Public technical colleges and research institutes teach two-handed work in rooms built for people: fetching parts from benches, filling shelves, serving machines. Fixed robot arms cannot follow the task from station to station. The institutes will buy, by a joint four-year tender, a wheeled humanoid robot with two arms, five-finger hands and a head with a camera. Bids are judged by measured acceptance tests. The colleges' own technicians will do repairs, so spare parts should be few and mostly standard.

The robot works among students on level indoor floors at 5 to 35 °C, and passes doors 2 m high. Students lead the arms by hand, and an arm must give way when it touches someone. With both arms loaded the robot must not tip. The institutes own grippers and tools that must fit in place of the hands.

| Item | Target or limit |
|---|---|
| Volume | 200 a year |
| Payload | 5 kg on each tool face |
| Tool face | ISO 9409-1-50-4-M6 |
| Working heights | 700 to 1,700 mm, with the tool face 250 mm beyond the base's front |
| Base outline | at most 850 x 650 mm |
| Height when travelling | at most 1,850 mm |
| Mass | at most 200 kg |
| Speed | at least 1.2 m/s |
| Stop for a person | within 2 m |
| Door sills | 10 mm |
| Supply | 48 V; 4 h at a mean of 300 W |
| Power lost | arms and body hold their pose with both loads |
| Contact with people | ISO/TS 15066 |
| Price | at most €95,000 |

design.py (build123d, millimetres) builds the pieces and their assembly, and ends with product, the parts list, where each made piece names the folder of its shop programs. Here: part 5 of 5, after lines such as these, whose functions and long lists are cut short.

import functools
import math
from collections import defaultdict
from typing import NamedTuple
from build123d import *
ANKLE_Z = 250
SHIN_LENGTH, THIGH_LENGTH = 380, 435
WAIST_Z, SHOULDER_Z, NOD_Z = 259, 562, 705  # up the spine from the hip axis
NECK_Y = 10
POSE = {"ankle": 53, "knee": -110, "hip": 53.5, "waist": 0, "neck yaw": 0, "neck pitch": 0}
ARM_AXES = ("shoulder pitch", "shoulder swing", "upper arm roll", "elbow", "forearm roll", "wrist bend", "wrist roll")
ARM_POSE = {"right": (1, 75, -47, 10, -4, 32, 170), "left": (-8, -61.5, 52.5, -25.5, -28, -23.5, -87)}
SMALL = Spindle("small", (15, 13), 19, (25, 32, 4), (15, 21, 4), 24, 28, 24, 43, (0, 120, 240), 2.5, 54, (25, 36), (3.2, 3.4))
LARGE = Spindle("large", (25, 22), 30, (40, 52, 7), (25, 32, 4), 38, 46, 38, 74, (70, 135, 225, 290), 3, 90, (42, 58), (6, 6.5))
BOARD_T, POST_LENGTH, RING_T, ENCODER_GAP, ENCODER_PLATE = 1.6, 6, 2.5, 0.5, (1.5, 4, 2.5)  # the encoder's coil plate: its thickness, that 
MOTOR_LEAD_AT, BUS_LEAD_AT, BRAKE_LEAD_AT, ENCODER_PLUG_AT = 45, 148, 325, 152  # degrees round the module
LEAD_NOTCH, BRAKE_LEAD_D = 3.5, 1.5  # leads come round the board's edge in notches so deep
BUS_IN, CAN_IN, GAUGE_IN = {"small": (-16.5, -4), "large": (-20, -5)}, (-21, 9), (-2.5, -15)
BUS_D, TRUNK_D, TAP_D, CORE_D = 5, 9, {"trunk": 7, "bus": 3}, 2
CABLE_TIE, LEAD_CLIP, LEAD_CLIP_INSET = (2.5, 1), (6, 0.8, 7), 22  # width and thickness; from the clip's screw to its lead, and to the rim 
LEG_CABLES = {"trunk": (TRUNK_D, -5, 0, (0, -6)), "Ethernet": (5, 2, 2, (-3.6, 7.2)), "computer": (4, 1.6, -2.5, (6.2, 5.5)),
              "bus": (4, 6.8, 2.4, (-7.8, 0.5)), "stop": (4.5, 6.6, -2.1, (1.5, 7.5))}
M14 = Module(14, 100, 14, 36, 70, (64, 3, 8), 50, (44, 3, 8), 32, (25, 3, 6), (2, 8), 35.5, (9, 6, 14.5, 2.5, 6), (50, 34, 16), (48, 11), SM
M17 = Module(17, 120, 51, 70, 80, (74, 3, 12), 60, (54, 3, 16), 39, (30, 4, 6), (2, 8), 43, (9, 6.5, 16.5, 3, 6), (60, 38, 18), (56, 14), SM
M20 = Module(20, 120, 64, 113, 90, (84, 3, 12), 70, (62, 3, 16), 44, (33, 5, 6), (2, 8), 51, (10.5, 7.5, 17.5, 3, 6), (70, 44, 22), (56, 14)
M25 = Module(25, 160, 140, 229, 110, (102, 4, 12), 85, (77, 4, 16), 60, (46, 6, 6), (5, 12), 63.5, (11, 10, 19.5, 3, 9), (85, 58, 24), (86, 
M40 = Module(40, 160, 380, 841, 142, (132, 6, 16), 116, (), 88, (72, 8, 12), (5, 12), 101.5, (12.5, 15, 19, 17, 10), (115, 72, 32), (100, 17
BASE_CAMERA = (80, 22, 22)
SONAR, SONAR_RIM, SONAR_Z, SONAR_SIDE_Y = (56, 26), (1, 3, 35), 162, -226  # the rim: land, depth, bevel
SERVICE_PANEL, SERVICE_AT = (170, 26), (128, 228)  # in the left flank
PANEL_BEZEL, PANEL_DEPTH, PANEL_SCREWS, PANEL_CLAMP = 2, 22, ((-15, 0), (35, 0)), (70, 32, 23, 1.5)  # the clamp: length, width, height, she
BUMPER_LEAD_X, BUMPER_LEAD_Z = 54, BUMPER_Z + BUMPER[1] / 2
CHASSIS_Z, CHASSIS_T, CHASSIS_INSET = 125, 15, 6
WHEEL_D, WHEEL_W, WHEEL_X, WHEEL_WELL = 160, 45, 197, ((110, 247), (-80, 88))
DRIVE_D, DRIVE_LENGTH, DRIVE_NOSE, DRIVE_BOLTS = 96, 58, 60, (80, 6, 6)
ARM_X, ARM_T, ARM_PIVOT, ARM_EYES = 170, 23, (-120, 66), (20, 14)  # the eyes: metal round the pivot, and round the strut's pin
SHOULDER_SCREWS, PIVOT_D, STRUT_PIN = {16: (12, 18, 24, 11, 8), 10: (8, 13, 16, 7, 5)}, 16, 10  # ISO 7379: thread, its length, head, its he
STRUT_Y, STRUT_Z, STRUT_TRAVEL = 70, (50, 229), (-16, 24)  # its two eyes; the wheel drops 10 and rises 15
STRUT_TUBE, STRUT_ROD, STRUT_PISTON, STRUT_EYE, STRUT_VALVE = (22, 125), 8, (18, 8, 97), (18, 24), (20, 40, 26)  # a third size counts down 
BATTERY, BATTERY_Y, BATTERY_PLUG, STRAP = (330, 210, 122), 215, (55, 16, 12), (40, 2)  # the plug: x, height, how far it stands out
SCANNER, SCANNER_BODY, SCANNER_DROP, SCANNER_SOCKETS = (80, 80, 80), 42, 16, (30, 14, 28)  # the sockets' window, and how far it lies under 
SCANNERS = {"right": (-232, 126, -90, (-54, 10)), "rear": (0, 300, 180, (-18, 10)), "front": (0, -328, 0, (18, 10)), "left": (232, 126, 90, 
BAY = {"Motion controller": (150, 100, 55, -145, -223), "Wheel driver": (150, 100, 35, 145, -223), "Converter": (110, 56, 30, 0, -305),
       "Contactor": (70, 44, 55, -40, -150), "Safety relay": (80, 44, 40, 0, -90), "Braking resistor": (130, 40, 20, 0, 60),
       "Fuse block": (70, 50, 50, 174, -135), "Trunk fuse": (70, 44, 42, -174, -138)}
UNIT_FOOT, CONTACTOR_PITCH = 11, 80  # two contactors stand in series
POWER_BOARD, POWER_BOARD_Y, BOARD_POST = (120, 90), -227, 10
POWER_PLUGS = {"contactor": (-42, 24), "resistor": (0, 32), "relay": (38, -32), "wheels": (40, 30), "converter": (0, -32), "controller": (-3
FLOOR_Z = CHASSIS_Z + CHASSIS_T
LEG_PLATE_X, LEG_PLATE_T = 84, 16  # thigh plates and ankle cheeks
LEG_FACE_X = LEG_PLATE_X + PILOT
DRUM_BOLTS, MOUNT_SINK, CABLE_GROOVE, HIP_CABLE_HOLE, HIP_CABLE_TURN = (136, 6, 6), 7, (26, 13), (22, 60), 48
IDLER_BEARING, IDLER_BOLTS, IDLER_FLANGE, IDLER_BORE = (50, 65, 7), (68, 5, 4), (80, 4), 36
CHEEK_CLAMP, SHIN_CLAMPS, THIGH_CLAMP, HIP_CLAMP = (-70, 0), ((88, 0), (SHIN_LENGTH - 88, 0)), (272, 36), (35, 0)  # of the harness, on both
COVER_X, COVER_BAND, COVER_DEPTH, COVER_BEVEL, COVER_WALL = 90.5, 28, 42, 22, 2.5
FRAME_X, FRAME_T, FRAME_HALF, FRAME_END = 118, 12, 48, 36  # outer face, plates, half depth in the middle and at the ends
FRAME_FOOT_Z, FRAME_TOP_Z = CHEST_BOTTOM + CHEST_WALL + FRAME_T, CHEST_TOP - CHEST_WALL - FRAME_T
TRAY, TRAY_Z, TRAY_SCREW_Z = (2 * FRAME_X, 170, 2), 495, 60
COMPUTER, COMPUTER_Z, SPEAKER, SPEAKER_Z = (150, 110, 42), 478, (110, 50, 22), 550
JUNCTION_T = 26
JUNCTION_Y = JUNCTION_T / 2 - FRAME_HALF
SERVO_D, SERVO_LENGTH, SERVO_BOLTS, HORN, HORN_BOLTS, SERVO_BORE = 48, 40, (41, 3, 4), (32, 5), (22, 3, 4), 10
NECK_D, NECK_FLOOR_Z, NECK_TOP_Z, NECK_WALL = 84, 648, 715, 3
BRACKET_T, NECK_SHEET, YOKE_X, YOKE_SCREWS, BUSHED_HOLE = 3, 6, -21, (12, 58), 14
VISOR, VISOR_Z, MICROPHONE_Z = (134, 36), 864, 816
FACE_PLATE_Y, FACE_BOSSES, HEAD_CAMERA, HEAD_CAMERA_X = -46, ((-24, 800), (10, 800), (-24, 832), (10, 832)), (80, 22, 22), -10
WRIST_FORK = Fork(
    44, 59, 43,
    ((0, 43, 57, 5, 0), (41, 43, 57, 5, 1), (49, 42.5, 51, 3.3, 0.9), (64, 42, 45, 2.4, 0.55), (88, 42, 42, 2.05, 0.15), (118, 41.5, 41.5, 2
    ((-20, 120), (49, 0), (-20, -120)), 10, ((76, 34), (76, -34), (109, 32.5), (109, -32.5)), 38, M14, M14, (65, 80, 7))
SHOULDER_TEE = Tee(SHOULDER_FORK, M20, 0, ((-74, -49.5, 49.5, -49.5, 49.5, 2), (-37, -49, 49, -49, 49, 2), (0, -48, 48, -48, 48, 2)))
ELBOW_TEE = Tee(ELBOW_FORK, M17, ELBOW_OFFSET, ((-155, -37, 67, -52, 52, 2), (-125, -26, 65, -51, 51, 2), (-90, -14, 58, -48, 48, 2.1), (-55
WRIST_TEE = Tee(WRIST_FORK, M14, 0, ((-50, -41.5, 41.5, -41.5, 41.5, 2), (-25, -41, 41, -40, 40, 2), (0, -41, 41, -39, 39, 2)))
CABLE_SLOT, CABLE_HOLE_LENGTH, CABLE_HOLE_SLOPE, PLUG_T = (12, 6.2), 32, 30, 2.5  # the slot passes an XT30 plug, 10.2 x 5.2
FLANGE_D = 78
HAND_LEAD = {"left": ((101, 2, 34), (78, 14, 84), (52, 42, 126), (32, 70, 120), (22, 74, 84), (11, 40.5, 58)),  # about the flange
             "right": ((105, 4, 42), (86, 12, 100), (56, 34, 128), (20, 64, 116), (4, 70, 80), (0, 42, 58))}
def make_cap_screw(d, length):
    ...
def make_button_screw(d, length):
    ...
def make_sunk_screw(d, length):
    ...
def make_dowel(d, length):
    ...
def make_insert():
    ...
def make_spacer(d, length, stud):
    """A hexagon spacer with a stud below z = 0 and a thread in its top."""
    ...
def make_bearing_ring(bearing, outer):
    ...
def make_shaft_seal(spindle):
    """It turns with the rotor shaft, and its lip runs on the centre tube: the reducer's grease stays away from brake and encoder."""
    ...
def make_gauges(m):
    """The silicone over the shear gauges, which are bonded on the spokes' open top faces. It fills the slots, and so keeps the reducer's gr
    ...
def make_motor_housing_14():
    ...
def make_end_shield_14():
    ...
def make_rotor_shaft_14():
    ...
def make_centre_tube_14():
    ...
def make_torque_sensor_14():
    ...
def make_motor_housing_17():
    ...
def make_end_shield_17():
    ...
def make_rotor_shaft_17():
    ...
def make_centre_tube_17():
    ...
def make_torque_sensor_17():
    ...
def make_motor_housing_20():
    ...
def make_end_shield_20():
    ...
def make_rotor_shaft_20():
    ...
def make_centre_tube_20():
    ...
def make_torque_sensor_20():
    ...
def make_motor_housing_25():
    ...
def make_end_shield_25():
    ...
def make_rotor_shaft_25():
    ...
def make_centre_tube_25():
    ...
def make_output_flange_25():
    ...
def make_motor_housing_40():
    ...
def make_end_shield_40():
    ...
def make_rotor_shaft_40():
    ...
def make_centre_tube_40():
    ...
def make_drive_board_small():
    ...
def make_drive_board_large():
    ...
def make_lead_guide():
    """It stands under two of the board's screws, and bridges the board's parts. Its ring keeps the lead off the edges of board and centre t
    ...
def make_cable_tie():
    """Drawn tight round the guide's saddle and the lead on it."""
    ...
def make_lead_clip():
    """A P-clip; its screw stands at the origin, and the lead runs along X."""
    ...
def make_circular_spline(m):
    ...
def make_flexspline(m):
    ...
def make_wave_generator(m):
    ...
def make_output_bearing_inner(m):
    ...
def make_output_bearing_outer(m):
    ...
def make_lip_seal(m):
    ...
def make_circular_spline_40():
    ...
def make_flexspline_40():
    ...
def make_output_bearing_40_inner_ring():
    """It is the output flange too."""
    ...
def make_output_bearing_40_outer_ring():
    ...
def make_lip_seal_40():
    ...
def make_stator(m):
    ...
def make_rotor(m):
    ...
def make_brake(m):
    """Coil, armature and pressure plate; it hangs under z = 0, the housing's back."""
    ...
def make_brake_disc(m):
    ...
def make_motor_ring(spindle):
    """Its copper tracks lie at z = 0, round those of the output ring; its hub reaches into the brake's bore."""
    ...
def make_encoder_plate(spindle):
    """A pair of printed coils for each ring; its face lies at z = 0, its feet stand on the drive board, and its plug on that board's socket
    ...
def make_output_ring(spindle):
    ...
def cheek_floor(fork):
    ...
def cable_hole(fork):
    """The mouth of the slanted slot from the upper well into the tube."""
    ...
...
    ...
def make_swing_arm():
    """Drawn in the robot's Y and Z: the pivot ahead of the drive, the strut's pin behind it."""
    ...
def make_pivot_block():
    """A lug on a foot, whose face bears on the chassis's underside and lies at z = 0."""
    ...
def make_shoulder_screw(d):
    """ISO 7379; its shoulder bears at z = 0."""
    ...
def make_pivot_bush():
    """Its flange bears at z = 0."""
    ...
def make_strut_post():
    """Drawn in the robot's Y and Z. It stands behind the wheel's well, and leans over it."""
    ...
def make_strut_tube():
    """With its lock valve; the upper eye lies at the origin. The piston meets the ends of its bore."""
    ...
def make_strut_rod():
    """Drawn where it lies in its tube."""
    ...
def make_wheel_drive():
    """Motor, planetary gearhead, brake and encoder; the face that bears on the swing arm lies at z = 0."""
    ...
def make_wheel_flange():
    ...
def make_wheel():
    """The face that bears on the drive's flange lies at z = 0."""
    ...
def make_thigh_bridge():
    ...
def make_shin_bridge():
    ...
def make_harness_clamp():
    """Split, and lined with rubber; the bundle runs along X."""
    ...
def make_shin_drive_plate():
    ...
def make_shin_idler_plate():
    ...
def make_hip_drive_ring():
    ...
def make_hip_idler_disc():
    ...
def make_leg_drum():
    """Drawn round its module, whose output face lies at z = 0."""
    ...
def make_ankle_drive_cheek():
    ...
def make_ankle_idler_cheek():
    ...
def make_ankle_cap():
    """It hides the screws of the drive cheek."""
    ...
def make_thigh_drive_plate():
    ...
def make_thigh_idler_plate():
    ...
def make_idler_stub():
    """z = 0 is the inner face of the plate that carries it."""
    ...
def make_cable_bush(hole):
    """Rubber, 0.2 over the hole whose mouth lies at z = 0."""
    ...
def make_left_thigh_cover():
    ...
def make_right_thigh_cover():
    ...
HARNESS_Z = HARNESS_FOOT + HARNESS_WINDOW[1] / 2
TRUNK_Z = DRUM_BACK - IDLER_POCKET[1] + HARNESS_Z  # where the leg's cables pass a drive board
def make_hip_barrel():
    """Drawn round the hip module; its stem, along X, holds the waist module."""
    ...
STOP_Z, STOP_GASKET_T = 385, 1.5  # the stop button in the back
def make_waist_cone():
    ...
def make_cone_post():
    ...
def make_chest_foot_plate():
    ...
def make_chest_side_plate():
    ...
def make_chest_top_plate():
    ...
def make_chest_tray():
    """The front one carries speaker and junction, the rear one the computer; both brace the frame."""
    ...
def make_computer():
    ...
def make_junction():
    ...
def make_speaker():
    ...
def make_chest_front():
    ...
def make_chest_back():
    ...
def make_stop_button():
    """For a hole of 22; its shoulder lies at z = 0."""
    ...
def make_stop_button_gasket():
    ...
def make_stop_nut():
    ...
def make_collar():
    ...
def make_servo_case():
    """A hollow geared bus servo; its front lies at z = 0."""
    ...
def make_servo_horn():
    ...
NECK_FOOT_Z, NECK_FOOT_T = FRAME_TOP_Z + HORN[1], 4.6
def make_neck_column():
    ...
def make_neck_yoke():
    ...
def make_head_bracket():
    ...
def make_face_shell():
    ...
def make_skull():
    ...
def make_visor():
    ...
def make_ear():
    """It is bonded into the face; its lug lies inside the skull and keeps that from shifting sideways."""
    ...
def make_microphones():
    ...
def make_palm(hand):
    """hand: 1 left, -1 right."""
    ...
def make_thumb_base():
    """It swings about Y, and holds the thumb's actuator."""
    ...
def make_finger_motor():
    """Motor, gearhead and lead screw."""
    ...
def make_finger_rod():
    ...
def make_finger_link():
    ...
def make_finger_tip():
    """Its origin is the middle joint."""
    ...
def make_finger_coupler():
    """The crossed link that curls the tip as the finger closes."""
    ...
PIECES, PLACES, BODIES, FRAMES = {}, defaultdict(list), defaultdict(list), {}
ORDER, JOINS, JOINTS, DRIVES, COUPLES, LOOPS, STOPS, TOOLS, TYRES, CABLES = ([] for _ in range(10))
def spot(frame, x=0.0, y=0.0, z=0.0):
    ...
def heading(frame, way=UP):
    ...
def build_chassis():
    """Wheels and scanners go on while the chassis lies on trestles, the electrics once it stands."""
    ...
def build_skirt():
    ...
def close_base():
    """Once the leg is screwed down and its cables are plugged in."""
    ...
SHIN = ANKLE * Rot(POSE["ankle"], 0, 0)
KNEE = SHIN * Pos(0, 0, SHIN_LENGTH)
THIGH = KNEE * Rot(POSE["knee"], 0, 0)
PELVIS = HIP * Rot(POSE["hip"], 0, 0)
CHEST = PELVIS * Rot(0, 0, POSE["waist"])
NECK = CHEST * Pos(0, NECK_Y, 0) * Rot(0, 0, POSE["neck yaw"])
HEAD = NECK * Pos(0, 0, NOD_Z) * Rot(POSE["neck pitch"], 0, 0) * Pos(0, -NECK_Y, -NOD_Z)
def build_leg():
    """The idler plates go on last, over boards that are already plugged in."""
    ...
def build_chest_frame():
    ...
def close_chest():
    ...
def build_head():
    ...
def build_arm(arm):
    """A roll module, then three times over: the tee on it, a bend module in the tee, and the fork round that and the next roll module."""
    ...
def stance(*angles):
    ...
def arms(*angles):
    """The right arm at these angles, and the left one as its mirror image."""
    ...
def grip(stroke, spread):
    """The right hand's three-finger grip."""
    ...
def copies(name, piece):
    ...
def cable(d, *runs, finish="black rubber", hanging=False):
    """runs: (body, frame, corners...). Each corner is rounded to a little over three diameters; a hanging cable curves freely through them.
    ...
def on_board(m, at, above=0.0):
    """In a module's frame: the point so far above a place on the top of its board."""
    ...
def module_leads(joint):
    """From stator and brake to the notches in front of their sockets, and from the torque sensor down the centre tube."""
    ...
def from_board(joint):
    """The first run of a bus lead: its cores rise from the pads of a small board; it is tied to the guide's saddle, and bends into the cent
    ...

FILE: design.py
def arm_cables(arm):
    """Each module's bus lead ends in the plugs for the next board."""
    joints = [f"{arm} {axis}" for axis in ARM_AXES]
    socket, side = BUS_IN["small"], 1 if arm == "left" else -1
    m, case = FRAMES[joints[0]][:2]
    cable(BUS_D, ("chest", CHEST, (side * 50, JUNCTION_Y, COMPUTER_Z + COMPUTER[1] / 2), (side * 50, JUNCTION_Y, SHOULDER_Z + 22)),
          ("chest", case, on_board(m, (socket[0], -22), 14), on_board(m, socket, 2.5)))
    for k, tee in ((0, SHOULDER_TEE), (2, ELBOW_TEE), (4, WRIST_TEE)):
        fork, inner, outer = tee.fork, FRAMES[joints[k]][4], FRAMES[joints[k + 1]][4]
        beside, well = -fork.bend.pilot_d / 2 - BUS_D / 2 - 0.2, cable_hole(fork)
        edge = (SMALL.board_d + BUS_D) / 2 - (LEAD_NOTCH if fork is WRIST_FORK else 1)
        cable(BUS_D, from_board(joints[k]), (inner, FRAMES[inner], (-tee.length - 10, tee.offset, 3), (beside, tee.offset, 3)),
              (inner, FRAMES[joints[k + 1]][1], on_board(fork.bend, (beside + 1, -7 - tee.offset / 2), -20), on_board(fork.bend, polar(edge, -BUS_LEAD_AT))))
        top, mouth = fork.face + fork.roll.board - BOARD_T, well.from_local_coords((0, 0, -CABLE_HOLE_LENGTH))
        clipped = well.origin - well.z_dir * ((well.origin.Z - cheek_floor(fork) - LEAD_CLIP[1] - BUS_D / 2) / well.z_dir.Z)
        cable(BUS_D, from_board(joints[k + 1]), (outer, FRAMES[outer], (-3.5, 0, fork.gap - 20), (-3.5, 0, clipped.Z), clipped, mouth),
              (outer, FRAMES[joints[k + 2]][1], *[on_board(fork.roll, (socket[0], -26), 4)] * (top > mouth.X + 20), on_board(fork.roll, socket, 5)))
    hand, tip = FRAMES[joints[6]][4], FLANGE_D / 2 + PLUG_LENGTH
    cable(3, from_board(joints[6]), (hand, FRAMES[hand], (-3, 0, -20), (-3, 0, SOCKET_Z), (FLANGE_D / 2 - 8, 0, SOCKET_Z)))
    cable(4.5, (hand, FRAMES[hand], (tip, 0, SOCKET_Z), *HAND_LEAD[arm]), hanging=True)
    CABLES[-1]["through"][0][2] = heading(FRAMES[hand], (1, 0, 0))


def leg_cables():
    """They run uncut from base to chest: through the idler stubs, up the shin's groove, and in a slack bow under the right thigh cover. Short taps, spliced on behind the clamps, reach the boards."""
    board, groove, under_cover, loop = LEG_FACE_X + M40.board - BOARD_T, LEG_FACE_X + TRUNK_Z, -COVER_X - 32, -148
    clamped, (along, aside) = -LEG_PLATE_X - LEG_PLATE_T - HARNESS_Z, THIGH_CLAMP
    window, low = FRAME_HALF + TRAY[2], COMPUTER_Z - COMPUTER[1] / 2
    # The way of each in the base, and in the chest.
    ends = {"trunk": ([beside_unit("Trunk fuse", "+X", 12, 8), (clamped, -126)], [(0, JUNCTION_Y, 385), (0, JUNCTION_Y, low)]),
            "bus": ([beside_unit("Motion controller", "+Y", 14, 19), (-131, -14)], [(-18, JUNCTION_Y, 400), (-18, JUNCTION_Y, low)]),
            "Ethernet": ([beside_unit("Motion controller", "+Y", 20, 19), (-125, -18)], [(-35, 10, 400), (-35, 10, COMPUTER_Z), (-35, window, COMPUTER_Z)]),
            "stop": ([beside_unit("Safety relay", "-X", -14, 25), (-60, -104), (-80, -116), (-135, -116), (-135, -85), (-135, 0, FLOOR_Z + 12)], [(0, 20, STOP_Z), (0, 72.5, STOP_Z)]),
            "computer": ([beside_unit("Fuse block", "-X", 12, 25), (-140, -123), (-140, -85), (-140, -10, FLOOR_Z + 7)], [(15, 15, 400), (15, 15, COMPUTER_Z - 20), (15, window, COMPUTER_Z - 20)])}
    for name, (d, y, out, in_waist) in LEG_CABLES.items():
        (start, end), beside = ends[name], y - LEG_CABLES["trunk"][1]  # in a joint the trunk lies on the axis
        knee = ("shin", KNEE * Rot(POSE["knee"] / 2, 0, 0), ((groove + under_cover) / 2, beside, 0))
        base = ("base", Pos(), *level(*start, (clamped - out, y)), (clamped - out, y, ANKLE_Z + CHEEK_CLAMP[0] + 12), (loop - out + 3 * (TRUNK_D - d), beside, ANKLE_Z + out))
        shin = ("shin", SHIN, (groove + out, beside, -out), *((groove + out, y, z) for z, _ in SHIN_CLAMPS), (groove + out, beside, SHIN_LENGTH + out))
        thigh = ("thigh", THIGH, (under_cover - out, beside, -out), (under_cover - out, y - aside, 95), *((clamped - out, y + aside, along + z) for z in (-25, 25)),
                 (under_cover - out, y + aside, THIGH_LENGTH - 80), (under_cover - out, beside, THIGH_LENGTH + out))
        pelvis = ("pelvis", PELVIS, (groove + out, beside, -out), (groove + out, y - 1, HIP_CABLE_TURN - 1), (*in_waist, HIP_CABLE_TURN - 4 + in_waist[0] - groove - out),
                  (*in_waist, WAIST_Z + M25.board + 15))
        cable(d, base, shin, knee, thigh, pelvis, ("chest", CHEST, *((0.9 * in_waist[0], 0.9 * in_waist[1], z) for z in (WAIST_Z - 10, 320)), *end))
        if name in TAP_D:
            z, across_board = BUS_IN["large"] if name == "trunk" else CAN_IN
            for body, frame, way, splice in (("shin", SHIN, 1, SHIN_CLAMPS[0]), ("shin", KNEE * Rot(180, 0, 0), -1, SHIN_CLAMPS[0]), ("pelvis", PELVIS, 1, HIP_CLAMP)):
                cable(TAP_D[name], (body, frame, (board - TAP_D[name] / 2, across_board, z), (groove + 2.4, way * y, -4), (groove + out, way * y, splice[0] + 8)))


def chest_cables():
    low, high, back, window = COMPUTER_Z - COMPUTER[1] / 2, COMPUTER_Z + COMPUTER[1] / 2, JUNCTION_T - FRAME_HALF, FRAME_HALF + TRAY[2]
    chest = lambda *points: ("chest", CHEST, *points)
    servo = FRAME_TOP_Z - SERVO_LENGTH
    cable(BUS_D, chest((18, JUNCTION_Y, low), (18, JUNCTION_Y, 390), (7.5, 0, 325), (7.5, 0, WAIST_Z - 10)),
          ("pelvis", FRAMES["waist"][1], on_board(M25, (7.5, 0), -20), on_board(M25, (7.5, 0), 5), on_board(M25, BUS_IN["large"], 2.5)))
    cable(4, chest((35, back, COMPUTER_Z), (35, window, COMPUTER_Z)))
    cable(2.5, chest((0, -FRAME_HALF, COMPUTER_Z + 20), (0, -window - 11, COMPUTER_Z + 20), (0, -window - 11, SPEAKER_Z - SPEAKER[1] / 2)))
    cable(3, chest((20, JUNCTION_Y, high), (20, JUNCTION_Y, high + 14), (14, NECK_Y, servo - 16), (14, NECK_Y, servo)))
    cable(3, chest((0, JUNCTION_Y, high), (0, JUNCTION_Y, high + 14), (0, NECK_Y - 2, servo - 16), (0, NECK_Y - 2, servo + 5)),
          ("neck", NECK, (0, -2, NECK_FOOT_Z), (0, -2, NOD_Z - SERVO_D / 2)))
    x = HEAD_CAMERA_X - 34
    cable(3.5, chest((0, window, COMPUTER_Z + 25), (0, NECK_Y + 2, COMPUTER_Z + 25), (0, NECK_Y + 2, servo + 5)),
          ("neck", NECK, (0, 2, NECK_FOOT_Z), (0, 2, NECK_FLOOR_Z + 12), (-8, -29, NOD_Z - 22), (-8, -29, NECK_TOP_Z + 5)),
          ("head", HEAD, (-25, -18, 765), (x, FACE_PLATE_Y - 10, 778), (x, FACE_PLATE_Y - 10, VISOR_Z - HEAD_CAMERA[1] / 2)))
    cable(3, ("head", HEAD, (-7, FACE_PLATE_Y - 3, MICROPHONE_Z + 6), (-7, FACE_PLATE_Y - 3, VISOR_Z - HEAD_CAMERA[1] / 2)))  # USB, four cores


def terminal(name):
    x, y = POWER_PLUGS[name]
    return x, y + POWER_BOARD_Y, FLOOR_Z + BOARD_POST + BOARD_T


def on_unit(name, dx=0, dy=0, dz=0):
    length, width, height, x, y = BAY[name]
    return x + dx, y + dy, FLOOR_Z + height + dz


def beside_unit(name, way, along, high):
    """A point on that side of a unit's case, so far from the side's middle and above the chassis."""
    length, width, height, x, y = BAY[name]
    sign = int(way[0] + "1")
    return (x + sign * (length / 2 - UNIT_FOOT), y + along, FLOOR_Z + high) if way[1] == "X" else (x + along, y + sign * width / 2, FLOOR_Z + high)


def level(*points):
    """A point without a height keeps that of the one before."""
    way = [tuple(points[0])]
    for point in points[1:]:
        way.append((*point, way[-1][2])[:3])
    return way


def base_run(d, *points):
    cable(d, ("base", Pos(), *level(*points)))


def base_lead(d, high, start, *points):
    """It rises from the top of a unit to that height above the chassis."""
    base_run(d, start, (*start[:2], FLOOR_Z + high), *points)


def jumper(d, high, start, end):
    base_lead(d, high, start, end[:2], end)


def to_panel(x, along):
    return (x, -60, SERVICE_AT[1] - 15), (x, SERVICE_AT[0] + along, SERVICE_AT[1]), spot(panel_frame(), along, 0, -PANEL_DEPTH)


def power_cables():
    """All leave the two fuse holders by their sides, so that the fuses lift out."""
    taps, (x, y, z), bar = functools.partial(beside_unit, "Fuse block"), terminal("contactor"), 33
    first, second = (lambda way, at=at: spot(at, *beside_unit("Contactor", way, 0, bar)) for at in unit_places("Contactor")[::-1])
    line, inlet = BAY["Contactor"][4], taps("-X", 14, 14)
    base_run(TRUNK_D, (70, BATTERY_Y - BATTERY[1] / 2 - BATTERY_PLUG[2], inlet[2]), (70, inlet[1]), inlet)
    base_run(TRUNK_D, first("+X"), (inlet[0], line))
    base_run(TRUNK_D, first("-X"), second("+X"))
    base_run(TRUNK_D, second("-X"), (beside_unit("Trunk fuse", "+X", 0, bar)[0], line))
    base_run(TRUNK_D, (x, *beside_unit("Contactor", "-Y", 0, 41)[1:]), (x, y), (x, y, z))
    base_run(4, taps("-Y", 10, 43), (184, -255), (110, BAY["Converter"][4]), on_unit("Converter", 30)[:2], on_unit("Converter", 30))
    base_run(6, taps("+X", -12, 30), (217, -147), *to_panel(217, 50))  # charging
    base_run(3, taps("+X", 12, 40), (211.5, -123), *to_panel(211.5, 56))  # to the key switch, and from there to the brakes
    base_lead(3, 73, on_unit("Wheel driver", 60, 40), *to_panel(208, 60))
    base_lead(3, 79, on_unit("Motion controller", 50, 45), (204, -178), *to_panel(204, 64))
    base_run(3, (BATTERY[0] / 2, BATTERY_Y + 35, SERVICE_AT[1]), (190, BATTERY_Y + 35), *to_panel(220, 76)[1:])  # main switch
    jumper(4, 47, on_unit("Converter"), terminal("converter"))
    jumper(6, 56, terminal("wheels"), on_unit("Wheel driver", -40, 0))
    jumper(4, 69, terminal("controller"), on_unit("Motion controller", 50, -20))
    base_lead(4, 46, terminal("resistor"), (0, -66), (0, -30, FLOOR_Z + 24), (0, 15, FLOOR_Z + 10), beside_unit("Braking resistor", "-Y", 0, 10))
    for name, side, start, high in (("left", 1, (-10, 40), 55), ("right", -1, (-50, 36), 62)):
        (x, y, z), drive_x = on_unit("Wheel driver", *start), side * (ARM_X - DRIVE_LENGTH / 2)
        over = [(x, y, FLOOR_Z + high), (drive_x, -140, FLOOR_Z + high), (drive_x, -75, FLOOR_Z + high)]
        cable(5, ("base", Pos(), (x, y, z), *over), (f"{name} swing arm", Pos(), (drive_x + 6 * side, -22, 180), (drive_x + 6 * side, -12, WHEEL_D / 2 + 41.3)))
        valve = (side * STRUT_X, STRUT_Y - STRUT_VALVE[1], STRUT_Z[1] - STRUT_VALVE[2])
        cable(3, ("base", Pos(), (x, y - 8, z), *((u, v - 8, w + 5) for u, v, w in over)), (f"{name} strut", Pos(*valve), (0, -30, 0), (0, 0, 0)))


def signal_cables():
    controller, relay = functools.partial(on_unit, "Motion controller"), functools.partial(on_unit, "Safety relay")
    base_lead(4, 73, relay(15, -12), (110, -112), (130, -96), (199, -96), *to_panel(199, 69))  # the key switch's two channels
    base_lead(5, 80, controller(-40, 20), (223, -203), *to_panel(223, -40))  # Ethernet, USB and video
    jumper(3, 73, terminal("relay"), relay(5, -16))
    for at, dx in zip(unit_places("Contactor"), (-25, 25)):  # coil and mirror contact
        base_run(3, relay(dx), relay(dx, 0, 12), spot(at, *beside_unit("Contactor", "+Y", 0, 46)))
    jumper(3, 75, on_unit("Wheel driver", -20, -35), controller(50, -35))  # the wheels' CAN FD
    jumper(3, 73, relay(-15, -16), controller(30, 46))
    base_lead(3, 66, controller(30, -45), (-60, -318), (-28, -322, FLOOR_Z + 39), *(spot(POD_PLANE.location, 0, 0, -BASE_CAMERA[2] - depth) for depth in (12, 0)))
    for plane, start, high in zip(sonar_planes(), ((10, -45), (50, 0), (-50, -4)), (71, 66, 66)):
        behind, back = (spot(plane.location, 0, 0, -depth) for depth in (30, 21))
        corners = [(-80, -320), (-55, behind[1], SONAR_Z)] if abs(behind[0]) < 1 else [behind[:2]]
        base_lead(2.5, high, controller(*start), *corners, behind, back)
    for k, (name, (*_, (x, y))) in enumerate(SCANNERS.items()):
        frame, under = Pos(0, 0, CHASSIS_Z) * scanner_frame(name), CHASSIS_Z - SCANNER_SOCKETS[2]
        lane, turning = -80 + 4.2 * k, -34 - 8 * k
        safe = [beside_unit("Safety relay", "+Y", x / 3, 26), (x / 3, -58), (x + 2.1, -20)]  # supply and safe outputs
        data = [beside_unit("Motion controller", "+Y", 45 + 5 * k, 15), (lane - 20 + 0.8 * k, -158), (lane, -126), (lane, turning), (x - 2.1, turning + 14)]
        for by, way in ((2.1, safe), (-2.1, data)):
            socket = [spot(frame, by * (-3 if name == "front" else 3), SCANNER[1] / 2 + out, SCANNER_SOCKETS[2]) for out in (100, 0)]
            base_run(4, *way, (x + by, y), (x + by, y, under), *socket)
        if name in ("front", "rear"):
            side = 1 if name == "rear" else -1
            wall = skirt_wall("+Y" if side > 0 else "-Y", BUMPER_LEAD_X, BUMPER_LEAD_Z).origin - (0, side * (1 if side > 0 else 2.8), 0)
            for core in (-0.8, 0.8):  # out to the bumper's switch strip and back
                across_base = BUMPER_LEAD_X + core
                base_run(1.6, beside_unit("Safety relay", "+Y", x / 3 + core, 30), (x + core, -20), (x + core, y + 3.5), (x + core, y + 3.5, CHASSIS_Z - 8),
                         (across_base, y + side * 100), (across_base, wall.Y - side * 15), (across_base, wall.Y - side * 15, wall.Z), (across_base, wall.Y))


def build_harness():
    for drive in DRIVES:
        if isinstance(FRAMES.get(drive["joint"]), tuple):
            module_leads(drive["joint"])
    power_cables()
    signal_cables()
    leg_cables()
    chest_cables()
    for arm in ARM_POSE:
        arm_cables(arm)


if __name__ == "__main__":
    build_chassis()
    build_skirt()
    build_leg()
    close_base()
    build_chest_frame()
    build_arm("right")
    build_arm("left")
    close_chest()
    build_head()
    build_harness()
    assembly = Compound(children=[
        *copies("Chassis", make_chassis()),  # Chassis
        *copies("Cable bush 14", make_cable_bush(BUSHED_HOLE)),  # Cable bush 14
        *copies("Caster plate", make_caster_plate()),  # Caster plate
        *copies("Caster fork", make_caster_fork()),  # Caster fork
        *copies("Caster wheel", make_caster_wheel()),  # Caster wheel
        *copies("Screw M6x12", make_cap_screw(6, 12)),  # Screw M6x12
        *copies("Swing arm", make_swing_arm()),  # Swing arm
        *copies("Pivot bush", make_pivot_bush()),  # Pivot bush
        *copies("Wheel drive", make_wheel_drive()),  # Wheel drive
        *copies("Wheel flange", make_wheel_flange()),  # Wheel flange
        *copies("Screw M6x35", make_cap_screw(6, 35)),  # Screw M6x35
        *copies("Wheel", make_wheel()),  # Wheel
        *copies("Screw M6x20", make_cap_screw(6, 20)),  # Screw M6x20
        *copies("Pivot block", make_pivot_block()),  # Pivot block
        *copies("Pivot screw", make_shoulder_screw(PIVOT_D)),  # Pivot screw
        *copies("Strut post", make_strut_post()),  # Strut post
        *copies("Strut tube", make_strut_tube()),  # Strut tube
        *copies("Strut rod", make_strut_rod()),  # Strut rod
        *copies("Strut screw", make_shoulder_screw(STRUT_PIN)),  # Strut screw
        *copies("Screw M8x40", make_cap_screw(8, 40)),  # Screw M8x40
        *copies("Dowel 6x16", make_dowel(6, 16)),  # Dowel 6x16
        *copies("Dowel 3x8", make_dowel(3, 8)),  # Dowel 3x8
        *copies("Motion controller", make_unit("Motion controller")),  # Motion controller
        *copies("Screw M4x10", make_cap_screw(4, 10)),  # Screw M4x10
        *copies("Wheel driver", make_unit("Wheel driver")),  # Wheel driver
        *copies("Converter", make_unit("Converter")),  # Converter
        *copies("Contactor", make_unit("Contactor")),  # Contactor
        *copies("Safety relay", make_unit("Safety relay")),  # Safety relay
        *copies("Braking resistor", make_unit("Braking resistor")),  # Braking resistor
        *copies("Fuse block", make_unit("Fuse block")),  # Fuse block
        *copies("Trunk fuse", make_unit("Trunk fuse")),  # Trunk fuse
        *copies("Spacer M3x10 stud 6", make_spacer(3, 10, 6)),  # Spacer M3x10 stud 6
        *copies("Power board", make_power_board()),  # Power board
        *copies("Screw M3x6", make_cap_screw(3, 6)),  # Screw M3x6
        *copies("Battery", make_battery()),  # Battery

        *copies("Battery strap", make_battery_strap()),  # Battery strap
        *copies("Screw M5x10", make_cap_screw(5, 10)),  # Screw M5x10
        *copies("Scanner bracket", make_scanner_bracket()),  # Scanner bracket
        *copies("Laser scanner", make_laser_scanner()),  # Laser scanner
        *copies("Screw M3x8", make_cap_screw(3, 8)),  # Screw M3x8
        *copies("Screw M6x25", make_cap_screw(6, 25)),  # Screw M6x25
        *copies("Deck post", make_deck_post()),  # Deck post
        *copies("Lid post", make_lid_post()),  # Lid post
        *copies("Skirt", make_skirt()),  # Skirt
        *copies("Sensor pod", make_sensor_pod()),  # Sensor pod
        *copies("Depth camera", make_camera(BASE_CAMERA)),  # Depth camera
        *copies("Ultrasonic sensor", make_sonar()),  # Ultrasonic sensor
        *copies("Service panel", make_service_panel()),  # Service panel
        *copies("Panel clamp", make_panel_clamp()),  # Panel clamp
        *copies("Front bumper", make_bumper(front=True)),  # Front bumper
        *copies("Rear bumper", make_bumper(front=False)),  # Rear bumper
        *copies("Middle deck", make_middle_deck()),  # Middle deck
        *copies("Side deck", make_side_deck()),  # Side deck
        *copies("Lid", make_lid()),  # Lid
        *copies("Button screw M4x12", make_button_screw(4, 12)),  # Button screw M4x12
        *copies("Shin bridge", make_shin_bridge()),  # Shin bridge
        *copies("Shin idler plate", make_shin_idler_plate()),  # Shin idler plate
        *copies("Leg drum", make_leg_drum()),  # Leg drum
        *copies("Screw M6x30", make_cap_screw(6, 30)),  # Screw M6x30
        *copies("Bearing 6810 outer ring", make_bearing_ring((50, 65, 7), outer=True)),  # Bearing 6810 outer ring
        *copies("Bearing 6810 inner ring", make_bearing_ring((50, 65, 7), outer=False)),  # Bearing 6810 inner ring
        *copies("Motor housing 40", make_motor_housing_40()),  # Motor housing 40
        *copies("Bearing 6808 outer ring", make_bearing_ring((40, 52, 7), outer=True)),  # Bearing 6808 outer ring
        *copies("Bearing 6808 inner ring", make_bearing_ring((40, 52, 7), outer=False)),  # Bearing 6808 inner ring
        *copies("Stator 40", make_stator(M40)),  # Stator 40
        *copies("Rotor shaft 40", make_rotor_shaft_40()),  # Rotor shaft 40
        *copies("Rotor 40", make_rotor(M40)),  # Rotor 40
        *copies("End shield 40", make_end_shield_40()),  # End shield 40
        *copies("Wave generator 40", make_wave_generator(M40)),  # Wave generator 40
        *copies("Circular spline 40", make_circular_spline_40()),  # Circular spline 40
        *copies("Flexspline 40", make_flexspline_40()),  # Flexspline 40
        *copies("Output bearing 40 inner ring", make_output_bearing_40_inner_ring()),  # Output bearing 40 inner ring
        *copies("Output bearing 40 outer ring", make_output_bearing_40_outer_ring()),  # Output bearing 40 outer ring
        *copies("Lip seal 40", make_lip_seal_40()),  # Lip seal 40
        *copies("Screw M6x45", make_cap_screw(6, 45)),  # Screw M6x45
        *copies("Centre tube 40", make_centre_tube_40()),  # Centre tube 40
        *copies("Dowel 5x12", make_dowel(5, 12)),  # Dowel 5x12
        *copies("Brake 100", make_brake(M40)),  # Brake 100
        *copies("Brake disc 100", make_brake_disc(M40)),  # Brake disc 100
        *copies("Spacer M3x6 stud 22", make_spacer(3, 6, 22)),  # Spacer M3x6 stud 22
        *copies("Motor encoder ring large", make_motor_ring(LARGE)),  # Motor encoder ring large
        *copies("Output encoder ring large", make_output_ring(LARGE)),  # Output encoder ring large
        *copies("Encoder plate large", make_encoder_plate(LARGE)),  # Encoder plate large
        *copies("Shaft seal large", make_shaft_seal(LARGE)),  # Shaft seal large
        *copies("Drive board large", make_drive_board_large()),  # Drive board large
        *copies("Shin drive plate", make_shin_drive_plate()),  # Shin drive plate
        *copies("Screw M6x75", make_cap_screw(6, 75)),  # Screw M6x75
        *copies("Screw M8x30", make_cap_screw(8, 30)),  # Screw M8x30
        *copies("Ankle drive cheek", make_ankle_drive_cheek()),  # Ankle drive cheek
        *copies("Ankle idler cheek", make_ankle_idler_cheek()),  # Ankle idler cheek
        *copies("Screw M8x25", make_cap_screw(8, 25)),  # Screw M8x25
        *copies("Ankle cap", make_ankle_cap()),  # Ankle cap
        *copies("Harness clamp", make_harness_clamp()),  # Harness clamp
        *copies("Idler stub", make_idler_stub()),  # Idler stub
        *copies("Cable bush 36", make_cable_bush(IDLER_BORE)),  # Cable bush 36
        *copies("Screw M5x16", make_cap_screw(5, 16)),  # Screw M5x16
        *copies("Hip barrel", make_hip_barrel()),  # Hip barrel
        *copies("Hip drive ring", make_hip_drive_ring()),  # Hip drive ring
        *copies("Hip idler disc", make_hip_idler_disc()),  # Hip idler disc
        *copies("Motor housing 25", make_motor_housing_25()),  # Motor housing 25
        *copies("Bearing 6705 outer ring", make_bearing_ring((25, 32, 4), outer=True)),  # Bearing 6705 outer ring
        *copies("Bearing 6705 inner ring", make_bearing_ring((25, 32, 4), outer=False)),  # Bearing 6705 inner ring
        *copies("Stator 25", make_stator(M25)),  # Stator 25
        *copies("Rotor shaft 25", make_rotor_shaft_25()),  # Rotor shaft 25
        *copies("Rotor 25", make_rotor(M25)),  # Rotor 25
        *copies("End shield 25", make_end_shield_25()),  # End shield 25
        *copies("Wave generator 25", make_wave_generator(M25)),  # Wave generator 25
        *copies("Flexspline 25", make_flexspline(M25)),  # Flexspline 25
        *copies("Circular spline 25", make_circular_spline(M25)),  # Circular spline 25
        *copies("Output bearing 25 inner ring", make_output_bearing_inner(M25)),  # Output bearing 25 inner ring
        *copies("Output bearing 25 outer ring", make_output_bearing_outer(M25)),  # Output bearing 25 outer ring
        *copies("Lip seal 25", make_lip_seal(M25)),  # Lip seal 25
        *copies("Screw M4x30", make_cap_screw(4, 30)),  # Screw M4x30
        *copies("Output flange 25", make_output_flange_25()),  # Output flange 25
        *copies("Screw M4x25", make_cap_screw(4, 25)),  # Screw M4x25
        *copies("Centre tube 25", make_centre_tube_25()),  # Centre tube 25
        *copies("Brake 86", make_brake(M25)),  # Brake 86
        *copies("Brake disc 86", make_brake_disc(M25)),  # Brake disc 86
        *copies("Bearing 6702 outer ring", make_bearing_ring((15, 21, 4), outer=True)),  # Bearing 6702 outer ring
        *copies("Bearing 6702 inner ring", make_bearing_ring((15, 21, 4), outer=False)),  # Bearing 6702 inner ring
        *copies("Brake 56", make_brake(M20)),  # Brake 56
        *copies("Brake disc 56", make_brake_disc(M20)),  # Brake disc 56
        *copies("Spacer M2.5x6 stud 19", make_spacer(2.5, 6, 19)),  # Spacer M2.5x6 stud 19
        *copies("Motor encoder ring small", make_motor_ring(SMALL)),  # Motor encoder ring small
        *copies("Output encoder ring small", make_output_ring(SMALL)),  # Output encoder ring small
        *copies("Encoder plate small", make_encoder_plate(SMALL)),  # Encoder plate small
        *copies("Shaft seal small", make_shaft_seal(SMALL)),  # Shaft seal small
        *copies("Drive board small", make_drive_board_small()),  # Drive board small
        *copies("Screw M2.5x10", make_cap_screw(2.5, 10)),  # Screw M2.5x10
        *copies("Lead guide", make_lead_guide()),  # Lead guide
        *copies("Screw M2.5x16", make_cap_screw(2.5, 16)),  # Screw M2.5x16
        *copies("Cable tie", make_cable_tie()),  # Cable tie
        *copies("Lead clip", make_lead_clip()),  # Lead clip
        *copies("Screw M4x40", make_cap_screw(4, 40)),  # Screw M4x40
        *copies("Thigh drive plate", make_thigh_drive_plate()),  # Thigh drive plate
        *copies("Thigh bridge", make_thigh_bridge()),  # Thigh bridge
        *copies("Thigh idler plate", make_thigh_idler_plate()),  # Thigh idler plate
        *copies("Spacer M4x30 stud 8", make_spacer(4, 30, 8)),  # Spacer M4x30 stud 8
        *copies("Left thigh cover", make_left_thigh_cover()),  # Left thigh cover
        *copies("Button screw M4x10", make_button_screw(4, 10)),  # Button screw M4x10
        *copies("Right thigh cover", make_right_thigh_cover()),  # Right thigh cover
        *copies("Chest foot plate", make_chest_foot_plate()),  # Chest foot plate
        *copies("Chest side plate", make_chest_side_plate()),  # Chest side plate
        *copies("Shoulder barrel", make_shoulder_barrel()),  # Shoulder barrel
        *copies("Screw M5x20", make_cap_screw(5, 20)),  # Screw M5x20
        *copies("Cone post", make_cone_post()),  # Cone post
        *copies("Screw M4x20", make_cap_screw(4, 20)),  # Screw M4x20
        *copies("Waist cone", make_waist_cone()),  # Waist cone
        *copies("Chest top plate", make_chest_top_plate()),  # Chest top plate
        *copies("Neck servo", make_servo_case()),  # Neck servo
        *copies("Neck servo horn", make_servo_horn()),  # Neck servo horn
        *copies("Screw M3x12", make_cap_screw(3, 12)),  # Screw M3x12
        *copies("Motor housing 20", make_motor_housing_20()),  # Motor housing 20
        *copies("Stator 20", make_stator(M20)),  # Stator 20
        *copies("Rotor shaft 20", make_rotor_shaft_20()),  # Rotor shaft 20
        *copies("Rotor 20", make_rotor(M20)),  # Rotor 20
        *copies("End shield 20", make_end_shield_20()),  # End shield 20
        *copies("Wave generator 20", make_wave_generator(M20)),  # Wave generator 20
        *copies("Flexspline 20", make_flexspline(M20)),  # Flexspline 20
        *copies("Circular spline 20", make_circular_spline(M20)),  # Circular spline 20
        *copies("Output bearing 20 inner ring", make_output_bearing_inner(M20)),  # Output bearing 20 inner ring
        *copies("Output bearing 20 outer ring", make_output_bearing_outer(M20)),  # Output bearing 20 outer ring
        *copies("Lip seal 20", make_lip_seal(M20)),  # Lip seal 20
        *copies("Screw M3x25", make_cap_screw(3, 25)),  # Screw M3x25
        *copies("Torque sensor 20", make_torque_sensor_20()),  # Torque sensor 20
        *copies("Gauges 20", make_gauges(M20)),  # Gauges 20
        *copies("Screw M3x20", make_cap_screw(3, 20)),  # Screw M3x20
        *copies("Centre tube 20", make_centre_tube_20()),  # Centre tube 20
        *copies("Dowel 2x8", make_dowel(2, 8)),  # Dowel 2x8
        *copies("Screw M3x35", make_cap_screw(3, 35)),  # Screw M3x35
        *copies("Shoulder tee", make_shoulder_tee()),  # Shoulder tee
        *copies("Dowel 4x10", make_dowel(4, 10)),  # Dowel 4x10
        *copies("Screw M5x14", make_cap_screw(5, 14)),  # Screw M5x14
        *copies("Shoulder plug", make_shoulder_plug()),  # Shoulder plug
        *copies("Bearing 6715 outer ring", make_bearing_ring((75, 90, 7), outer=True)),  # Bearing 6715 outer ring
        *copies("Bearing 6715 inner ring", make_bearing_ring((75, 90, 7), outer=False)),  # Bearing 6715 inner ring
        *copies("Shoulder fork upper", make_shoulder_fork_upper()),  # Shoulder fork upper
        *copies("Shoulder fork lower", make_shoulder_fork_lower()),  # Shoulder fork lower
        *copies("Spacer M3x12 stud 4", make_spacer(3, 12, 4)),  # Spacer M3x12 stud 4
        *copies("Large cap", make_large_cap()),  # Large cap
        *copies("Sunk screw M3x6", make_sunk_screw(3, 6)),  # Sunk screw M3x6
        *copies("Motor housing 17", make_motor_housing_17()),  # Motor housing 17
        *copies("Stator 17", make_stator(M17)),  # Stator 17
        *copies("Rotor shaft 17", make_rotor_shaft_17()),  # Rotor shaft 17
        *copies("Rotor 17", make_rotor(M17)),  # Rotor 17
        *copies("End shield 17", make_end_shield_17()),  # End shield 17
        *copies("Wave generator 17", make_wave_generator(M17)),  # Wave generator 17
        *copies("Flexspline 17", make_flexspline(M17)),  # Flexspline 17
        *copies("Circular spline 17", make_circular_spline(M17)),  # Circular spline 17
        *copies("Output bearing 17 inner ring", make_output_bearing_inner(M17)),  # Output bearing 17 inner ring
        *copies("Output bearing 17 outer ring", make_output_bearing_outer(M17)),  # Output bearing 17 outer ring
        *copies("Lip seal 17", make_lip_seal(M17)),  # Lip seal 17
        *copies("Screw M3x22", make_cap_screw(3, 22)),  # Screw M3x22
        *copies("Torque sensor 17", make_torque_sensor_17()),  # Torque sensor 17
        *copies("Gauges 17", make_gauges(M17)),  # Gauges 17
        *copies("Screw M3x18", make_cap_screw(3, 18)),  # Screw M3x18
        *copies("Centre tube 17", make_centre_tube_17()),  # Centre tube 17
        *copies("Screw M3x30", make_cap_screw(3, 30)),  # Screw M3x30
        *copies("Elbow tee", make_elbow_tee()),  # Elbow tee
        *copies("Screw M4x14", make_cap_screw(4, 14)),  # Screw M4x14
        *copies("Elbow plug", make_elbow_plug()),  # Elbow plug
        *copies("Elbow fork upper", make_elbow_fork_upper()),  # Elbow fork upper
        *copies("Elbow fork lower", make_elbow_fork_lower()),  # Elbow fork lower
        *copies("Spacer M3x10 stud 4", make_spacer(3, 10, 4)),  # Spacer M3x10 stud 4
        *copies("Motor housing 14", make_motor_housing_14()),  # Motor housing 14
        *copies("Stator 14", make_stator(M14)),  # Stator 14
        *copies("Rotor shaft 14", make_rotor_shaft_14()),  # Rotor shaft 14
        *copies("Rotor 14", make_rotor(M14)),  # Rotor 14
        *copies("End shield 14", make_end_shield_14()),  # End shield 14
        *copies("Wave generator 14", make_wave_generator(M14)),  # Wave generator 14
        *copies("Flexspline 14", make_flexspline(M14)),  # Flexspline 14
        *copies("Circular spline 14", make_circular_spline(M14)),  # Circular spline 14
        *copies("Output bearing 14 inner ring", make_output_bearing_inner(M14)),  # Output bearing 14 inner ring
        *copies("Output bearing 14 outer ring", make_output_bearing_outer(M14)),  # Output bearing 14 outer ring
        *copies("Lip seal 14", make_lip_seal(M14)),  # Lip seal 14
        *copies("Torque sensor 14", make_torque_sensor_14()),  # Torque sensor 14
        *copies("Gauges 14", make_gauges(M14)),  # Gauges 14
        *copies("Screw M3x16", make_cap_screw(3, 16)),  # Screw M3x16
        *copies("Centre tube 14", make_centre_tube_14()),  # Centre tube 14
        *copies("Brake 48", make_brake(M14)),  # Brake 48
        *copies("Brake disc 48", make_brake_disc(M14)),  # Brake disc 48
        *copies("Spacer M2.5x6 stud 16", make_spacer(2.5, 6, 16)),  # Spacer M2.5x6 stud 16
        *copies("Wrist tee", make_wrist_tee()),  # Wrist tee
        *copies("Screw M3x14", make_cap_screw(3, 14)),  # Screw M3x14
        *copies("Wrist plug", make_wrist_plug()),  # Wrist plug
        *copies("Bearing 6713 outer ring", make_bearing_ring((65, 80, 7), outer=True)),  # Bearing 6713 outer ring
        *copies("Bearing 6713 inner ring", make_bearing_ring((65, 80, 7), outer=False)),  # Bearing 6713 inner ring
        *copies("Wrist fork upper", make_wrist_fork_upper()),  # Wrist fork upper
        *copies("Wrist fork lower", make_wrist_fork_lower()),  # Wrist fork lower
        *copies("Spacer M3x8 stud 4", make_spacer(3, 8, 4)),  # Spacer M3x8 stud 4
        *copies("Small cap", make_small_cap()),  # Small cap
        *copies("Tool flange", make_tool_flange()),  # Tool flange
        *copies("Hand plug", make_hand_plug()),  # Hand plug
        *copies("Dowel 6x12", make_dowel(6, 12)),  # Dowel 6x12
        *copies("Hand adapter", make_hand_adapter()),  # Hand adapter
        *copies("Screw M6x16", make_cap_screw(6, 16)),  # Screw M6x16
        *copies("Right palm", make_palm(-1)),  # Right palm
        *copies("Thumb base", make_thumb_base()),  # Thumb base
        *copies("Finger actuator", make_finger_motor()),  # Finger actuator
        *copies("Finger rod", make_finger_rod()),  # Finger rod
        *copies("Finger link", make_finger_link()),  # Finger link
        *copies("Finger tip", make_finger_tip()),  # Finger tip
        *copies("Finger coupler", make_finger_coupler()),  # Finger coupler
        *copies("Button screw M3x8", make_button_screw(3, 8)),  # Button screw M3x8
        *copies("Left palm", make_palm(1)),  # Left palm
        *copies("Chest tray", make_chest_tray()),  # Chest tray
        *copies("Speaker", make_speaker()),  # Speaker
        *copies("Junction", make_junction()),  # Junction
        *copies("Computer", make_computer()),  # Computer
        *copies("Chest front", make_chest_front()),  # Chest front
        *copies("Chest back", make_chest_back()),  # Chest back
        *copies("Stop button gasket", make_stop_button_gasket()),  # Stop button gasket
        *copies("Stop button", make_stop_button()),  # Stop button
        *copies("Stop button nut", make_stop_nut()),  # Stop button nut
        *copies("Collar", make_collar()),  # Collar
        *copies("Neck column", make_neck_column()),  # Neck column
        *copies("Neck yoke", make_neck_yoke()),  # Neck yoke
        *copies("Screw M3x10", make_cap_screw(3, 10)),  # Screw M3x10
        *copies("Head bracket", make_head_bracket()),  # Head bracket
        *copies("Microphones", make_microphones()),  # Microphones
        *copies("Screw M4x12", make_cap_screw(4, 12)),  # Screw M4x12
        *copies("Face shell", make_face_shell()),  # Face shell
        *copies("Insert M4", make_insert()),  # Insert M4
        *copies("Spacer M4x35 stud 6", make_spacer(4, 35, 6)),  # Spacer M4x35 stud 6
        *copies("Spacer M4x120 stud 6", make_spacer(4, 120, 6)),  # Spacer M4x120 stud 6
        *copies("Visor", make_visor()),  # Visor
        *copies("Ear", make_ear()),  # Ear
        *copies("Skull", make_skull()),  # Skull
    ])

    product = {
        "name": "Wheeled dual-arm humanoid robot",
        "yearly": 200,
        "pieces": PIECES,
        "bodies": BODIES,
        # "glue" is retaining compound or epoxy in the joints, and peelable silicone or tape on plugs, sensors and the middle deck;
        "joins": JOINS,
        # The ranges are those of each axis alone; the controller also bars the poses in which links meet or the robot would tip.
        "joints": JOINTS,
        # The payload is rated at the flange, as for any arm. At full reach the shoulder's two axes, and with the load out in the hand the wrist's bend too,
        # are over their rated torque and under their peak: the motors hold that pose for a short time, and the brakes for longer.
        "drives": DRIVES,
        "couples": COUPLES,
        "loops": LOOPS,
        "stops": STOPS,
        "tools": TOOLS,
        "rolls": {"along": [0, -1, 0], "wheels": TYRES},
        # Rails
        #   48 V battery, 80 A fuse, to the fuse block under the left deck. The service panel's main switch wakes its management board.
        #   48 V unswitched, from the fuse block: charging socket 20 A (2 x 2.5 mm2), converter 10 A (2 x 1 mm2), computer 5 A (2 x 0.75 mm2, up the leg), key switch 2 A.
        #   48 V drives, 65 A peak: fuse block and two contactors in series. From there the trunk, held to 50 A, by its bolted 60 A MIDI fuse under the right deck;
        #   and the power board, which fuses wheel driver (20 A) and braking resistor (10 A).
        #   48 V release, under 1 A: from the key switch to the wheel driver's brake input, and by the motion controller's bus socket to a core of the joints' bus. It reaches no motor.
        #   24 V base, 16 A: the converter; through the power board to motion controller (5 A) and to safety relay and scanners (3 A).
        #   24 V chest, 10 A: the junction's converter, on the drive rail; to speaker and neck servos.
        # Bus
        #   The bus cable (CAN FD pair, ground, release core) runs from the motion controller up the leg, by taps to ankle, knee and hip, to the junction; both ends terminate it.
        #   The junction's hub repeats it to each arm with its hand, the waist and the neck; each branch is terminated in its last plug. The wheel driver has the controller's second port.
        # Drivers and inputs; the cores in the joints are fine-stranded, with thin ETFE walls, and lie loose in braid; their plugs have moulded boots
        #   Ankle, knee, hip: large drive boards on taps (2 x 4 mm2 on XT60) of the trunk (2 x 6 mm2), 23 A peak in the motor (3 x 2.5 mm2 on MR30).
        #   Arms: small drive boards, 10 A peak in the motor (3 x 0.5 mm2, two contacts each), on a bus from the junction (2 x 1.5 mm2 on XT30, CAN FD, release core).
        #   The controller holds each arm's bus to 18 A, and the junction fuses it at 20 A. The waist has a large board and a bus cable of its own.
        #   Each board drives its motor (orange lead) and brake (red lead), is plugged onto its dual encoder and, in the arms, reads its torque sensor (grey lead).
        #   Hands: own drivers, on the end of the arm's bus by the flange's socket, which holds a 3 A fuse, and the outside lead.
        #   Wheels: motor, brake and encoder on the wheel driver, one hybrid cable each; it also opens the struts' valves.
        #   Scanners' data, ultrasonic sensors and base camera: motion controller. Head camera, microphones and fan: computer. An Ethernet cable joins the two.
        # Stopping
        #   Stop button (its own four-core cable), key switch, four scanners and both bumpers reach the safety relay on two channels each.
        #   The relay has the motors brake, the wheels at 1 m/s2, which takes 1.5 s from top speed. After 1.8 s it drops both contactors, whose mirror contacts it checks; all brakes close.
        #   The struts are open only while the base travels with the leg folded; it stands, works and brakes with them locked.
        #   The key, held to the right, mutes scanners and bumpers, and the base may back off at a crawl.
        #   Held to the left it feeds the release rail, also with the stop pressed: the wheel brakes open, and the robot can be pushed. The joints' boards wake, short their motors,
        #   and open one brake at a time, as chosen at the panel's ports: that joint can be pushed aside, and sinks only slowly.
        "cables": CABLES,
        "order": ORDER,
        "spec": {"grams": 170000, "volts": 48, "watts": 300, "run_hours": 4},
        "show": [
            {"move": {"roll": 250, **stance(45, -95, 65, 0, 0, 15), **arms(-30, 66, 30, 45, -30, -15, 90), **grip(0, 58)}, "seconds": 1.4},
            {"move": {**stance(62, -125, 88, 0, 0, 24), **arms(-20, 82, 40, 35, -40, -18, 90)}, "seconds": 0.8},
            {"move": grip(9, 38), "seconds": 0.5},
            {"move": {**stance(22, -45, 25, 0, 30, 5), **arms(-50, 80, 55, 55, -45, -22, 80)}, "seconds": 1.8},
            {"move": {**stance(22, -45, 25, 75, 0, 10), **arms(-12, 82, 40, 35, -40, -18, 90)}, "seconds": 1},
            {"move": grip(0, 58), "seconds": 0.5},
        ],
    }
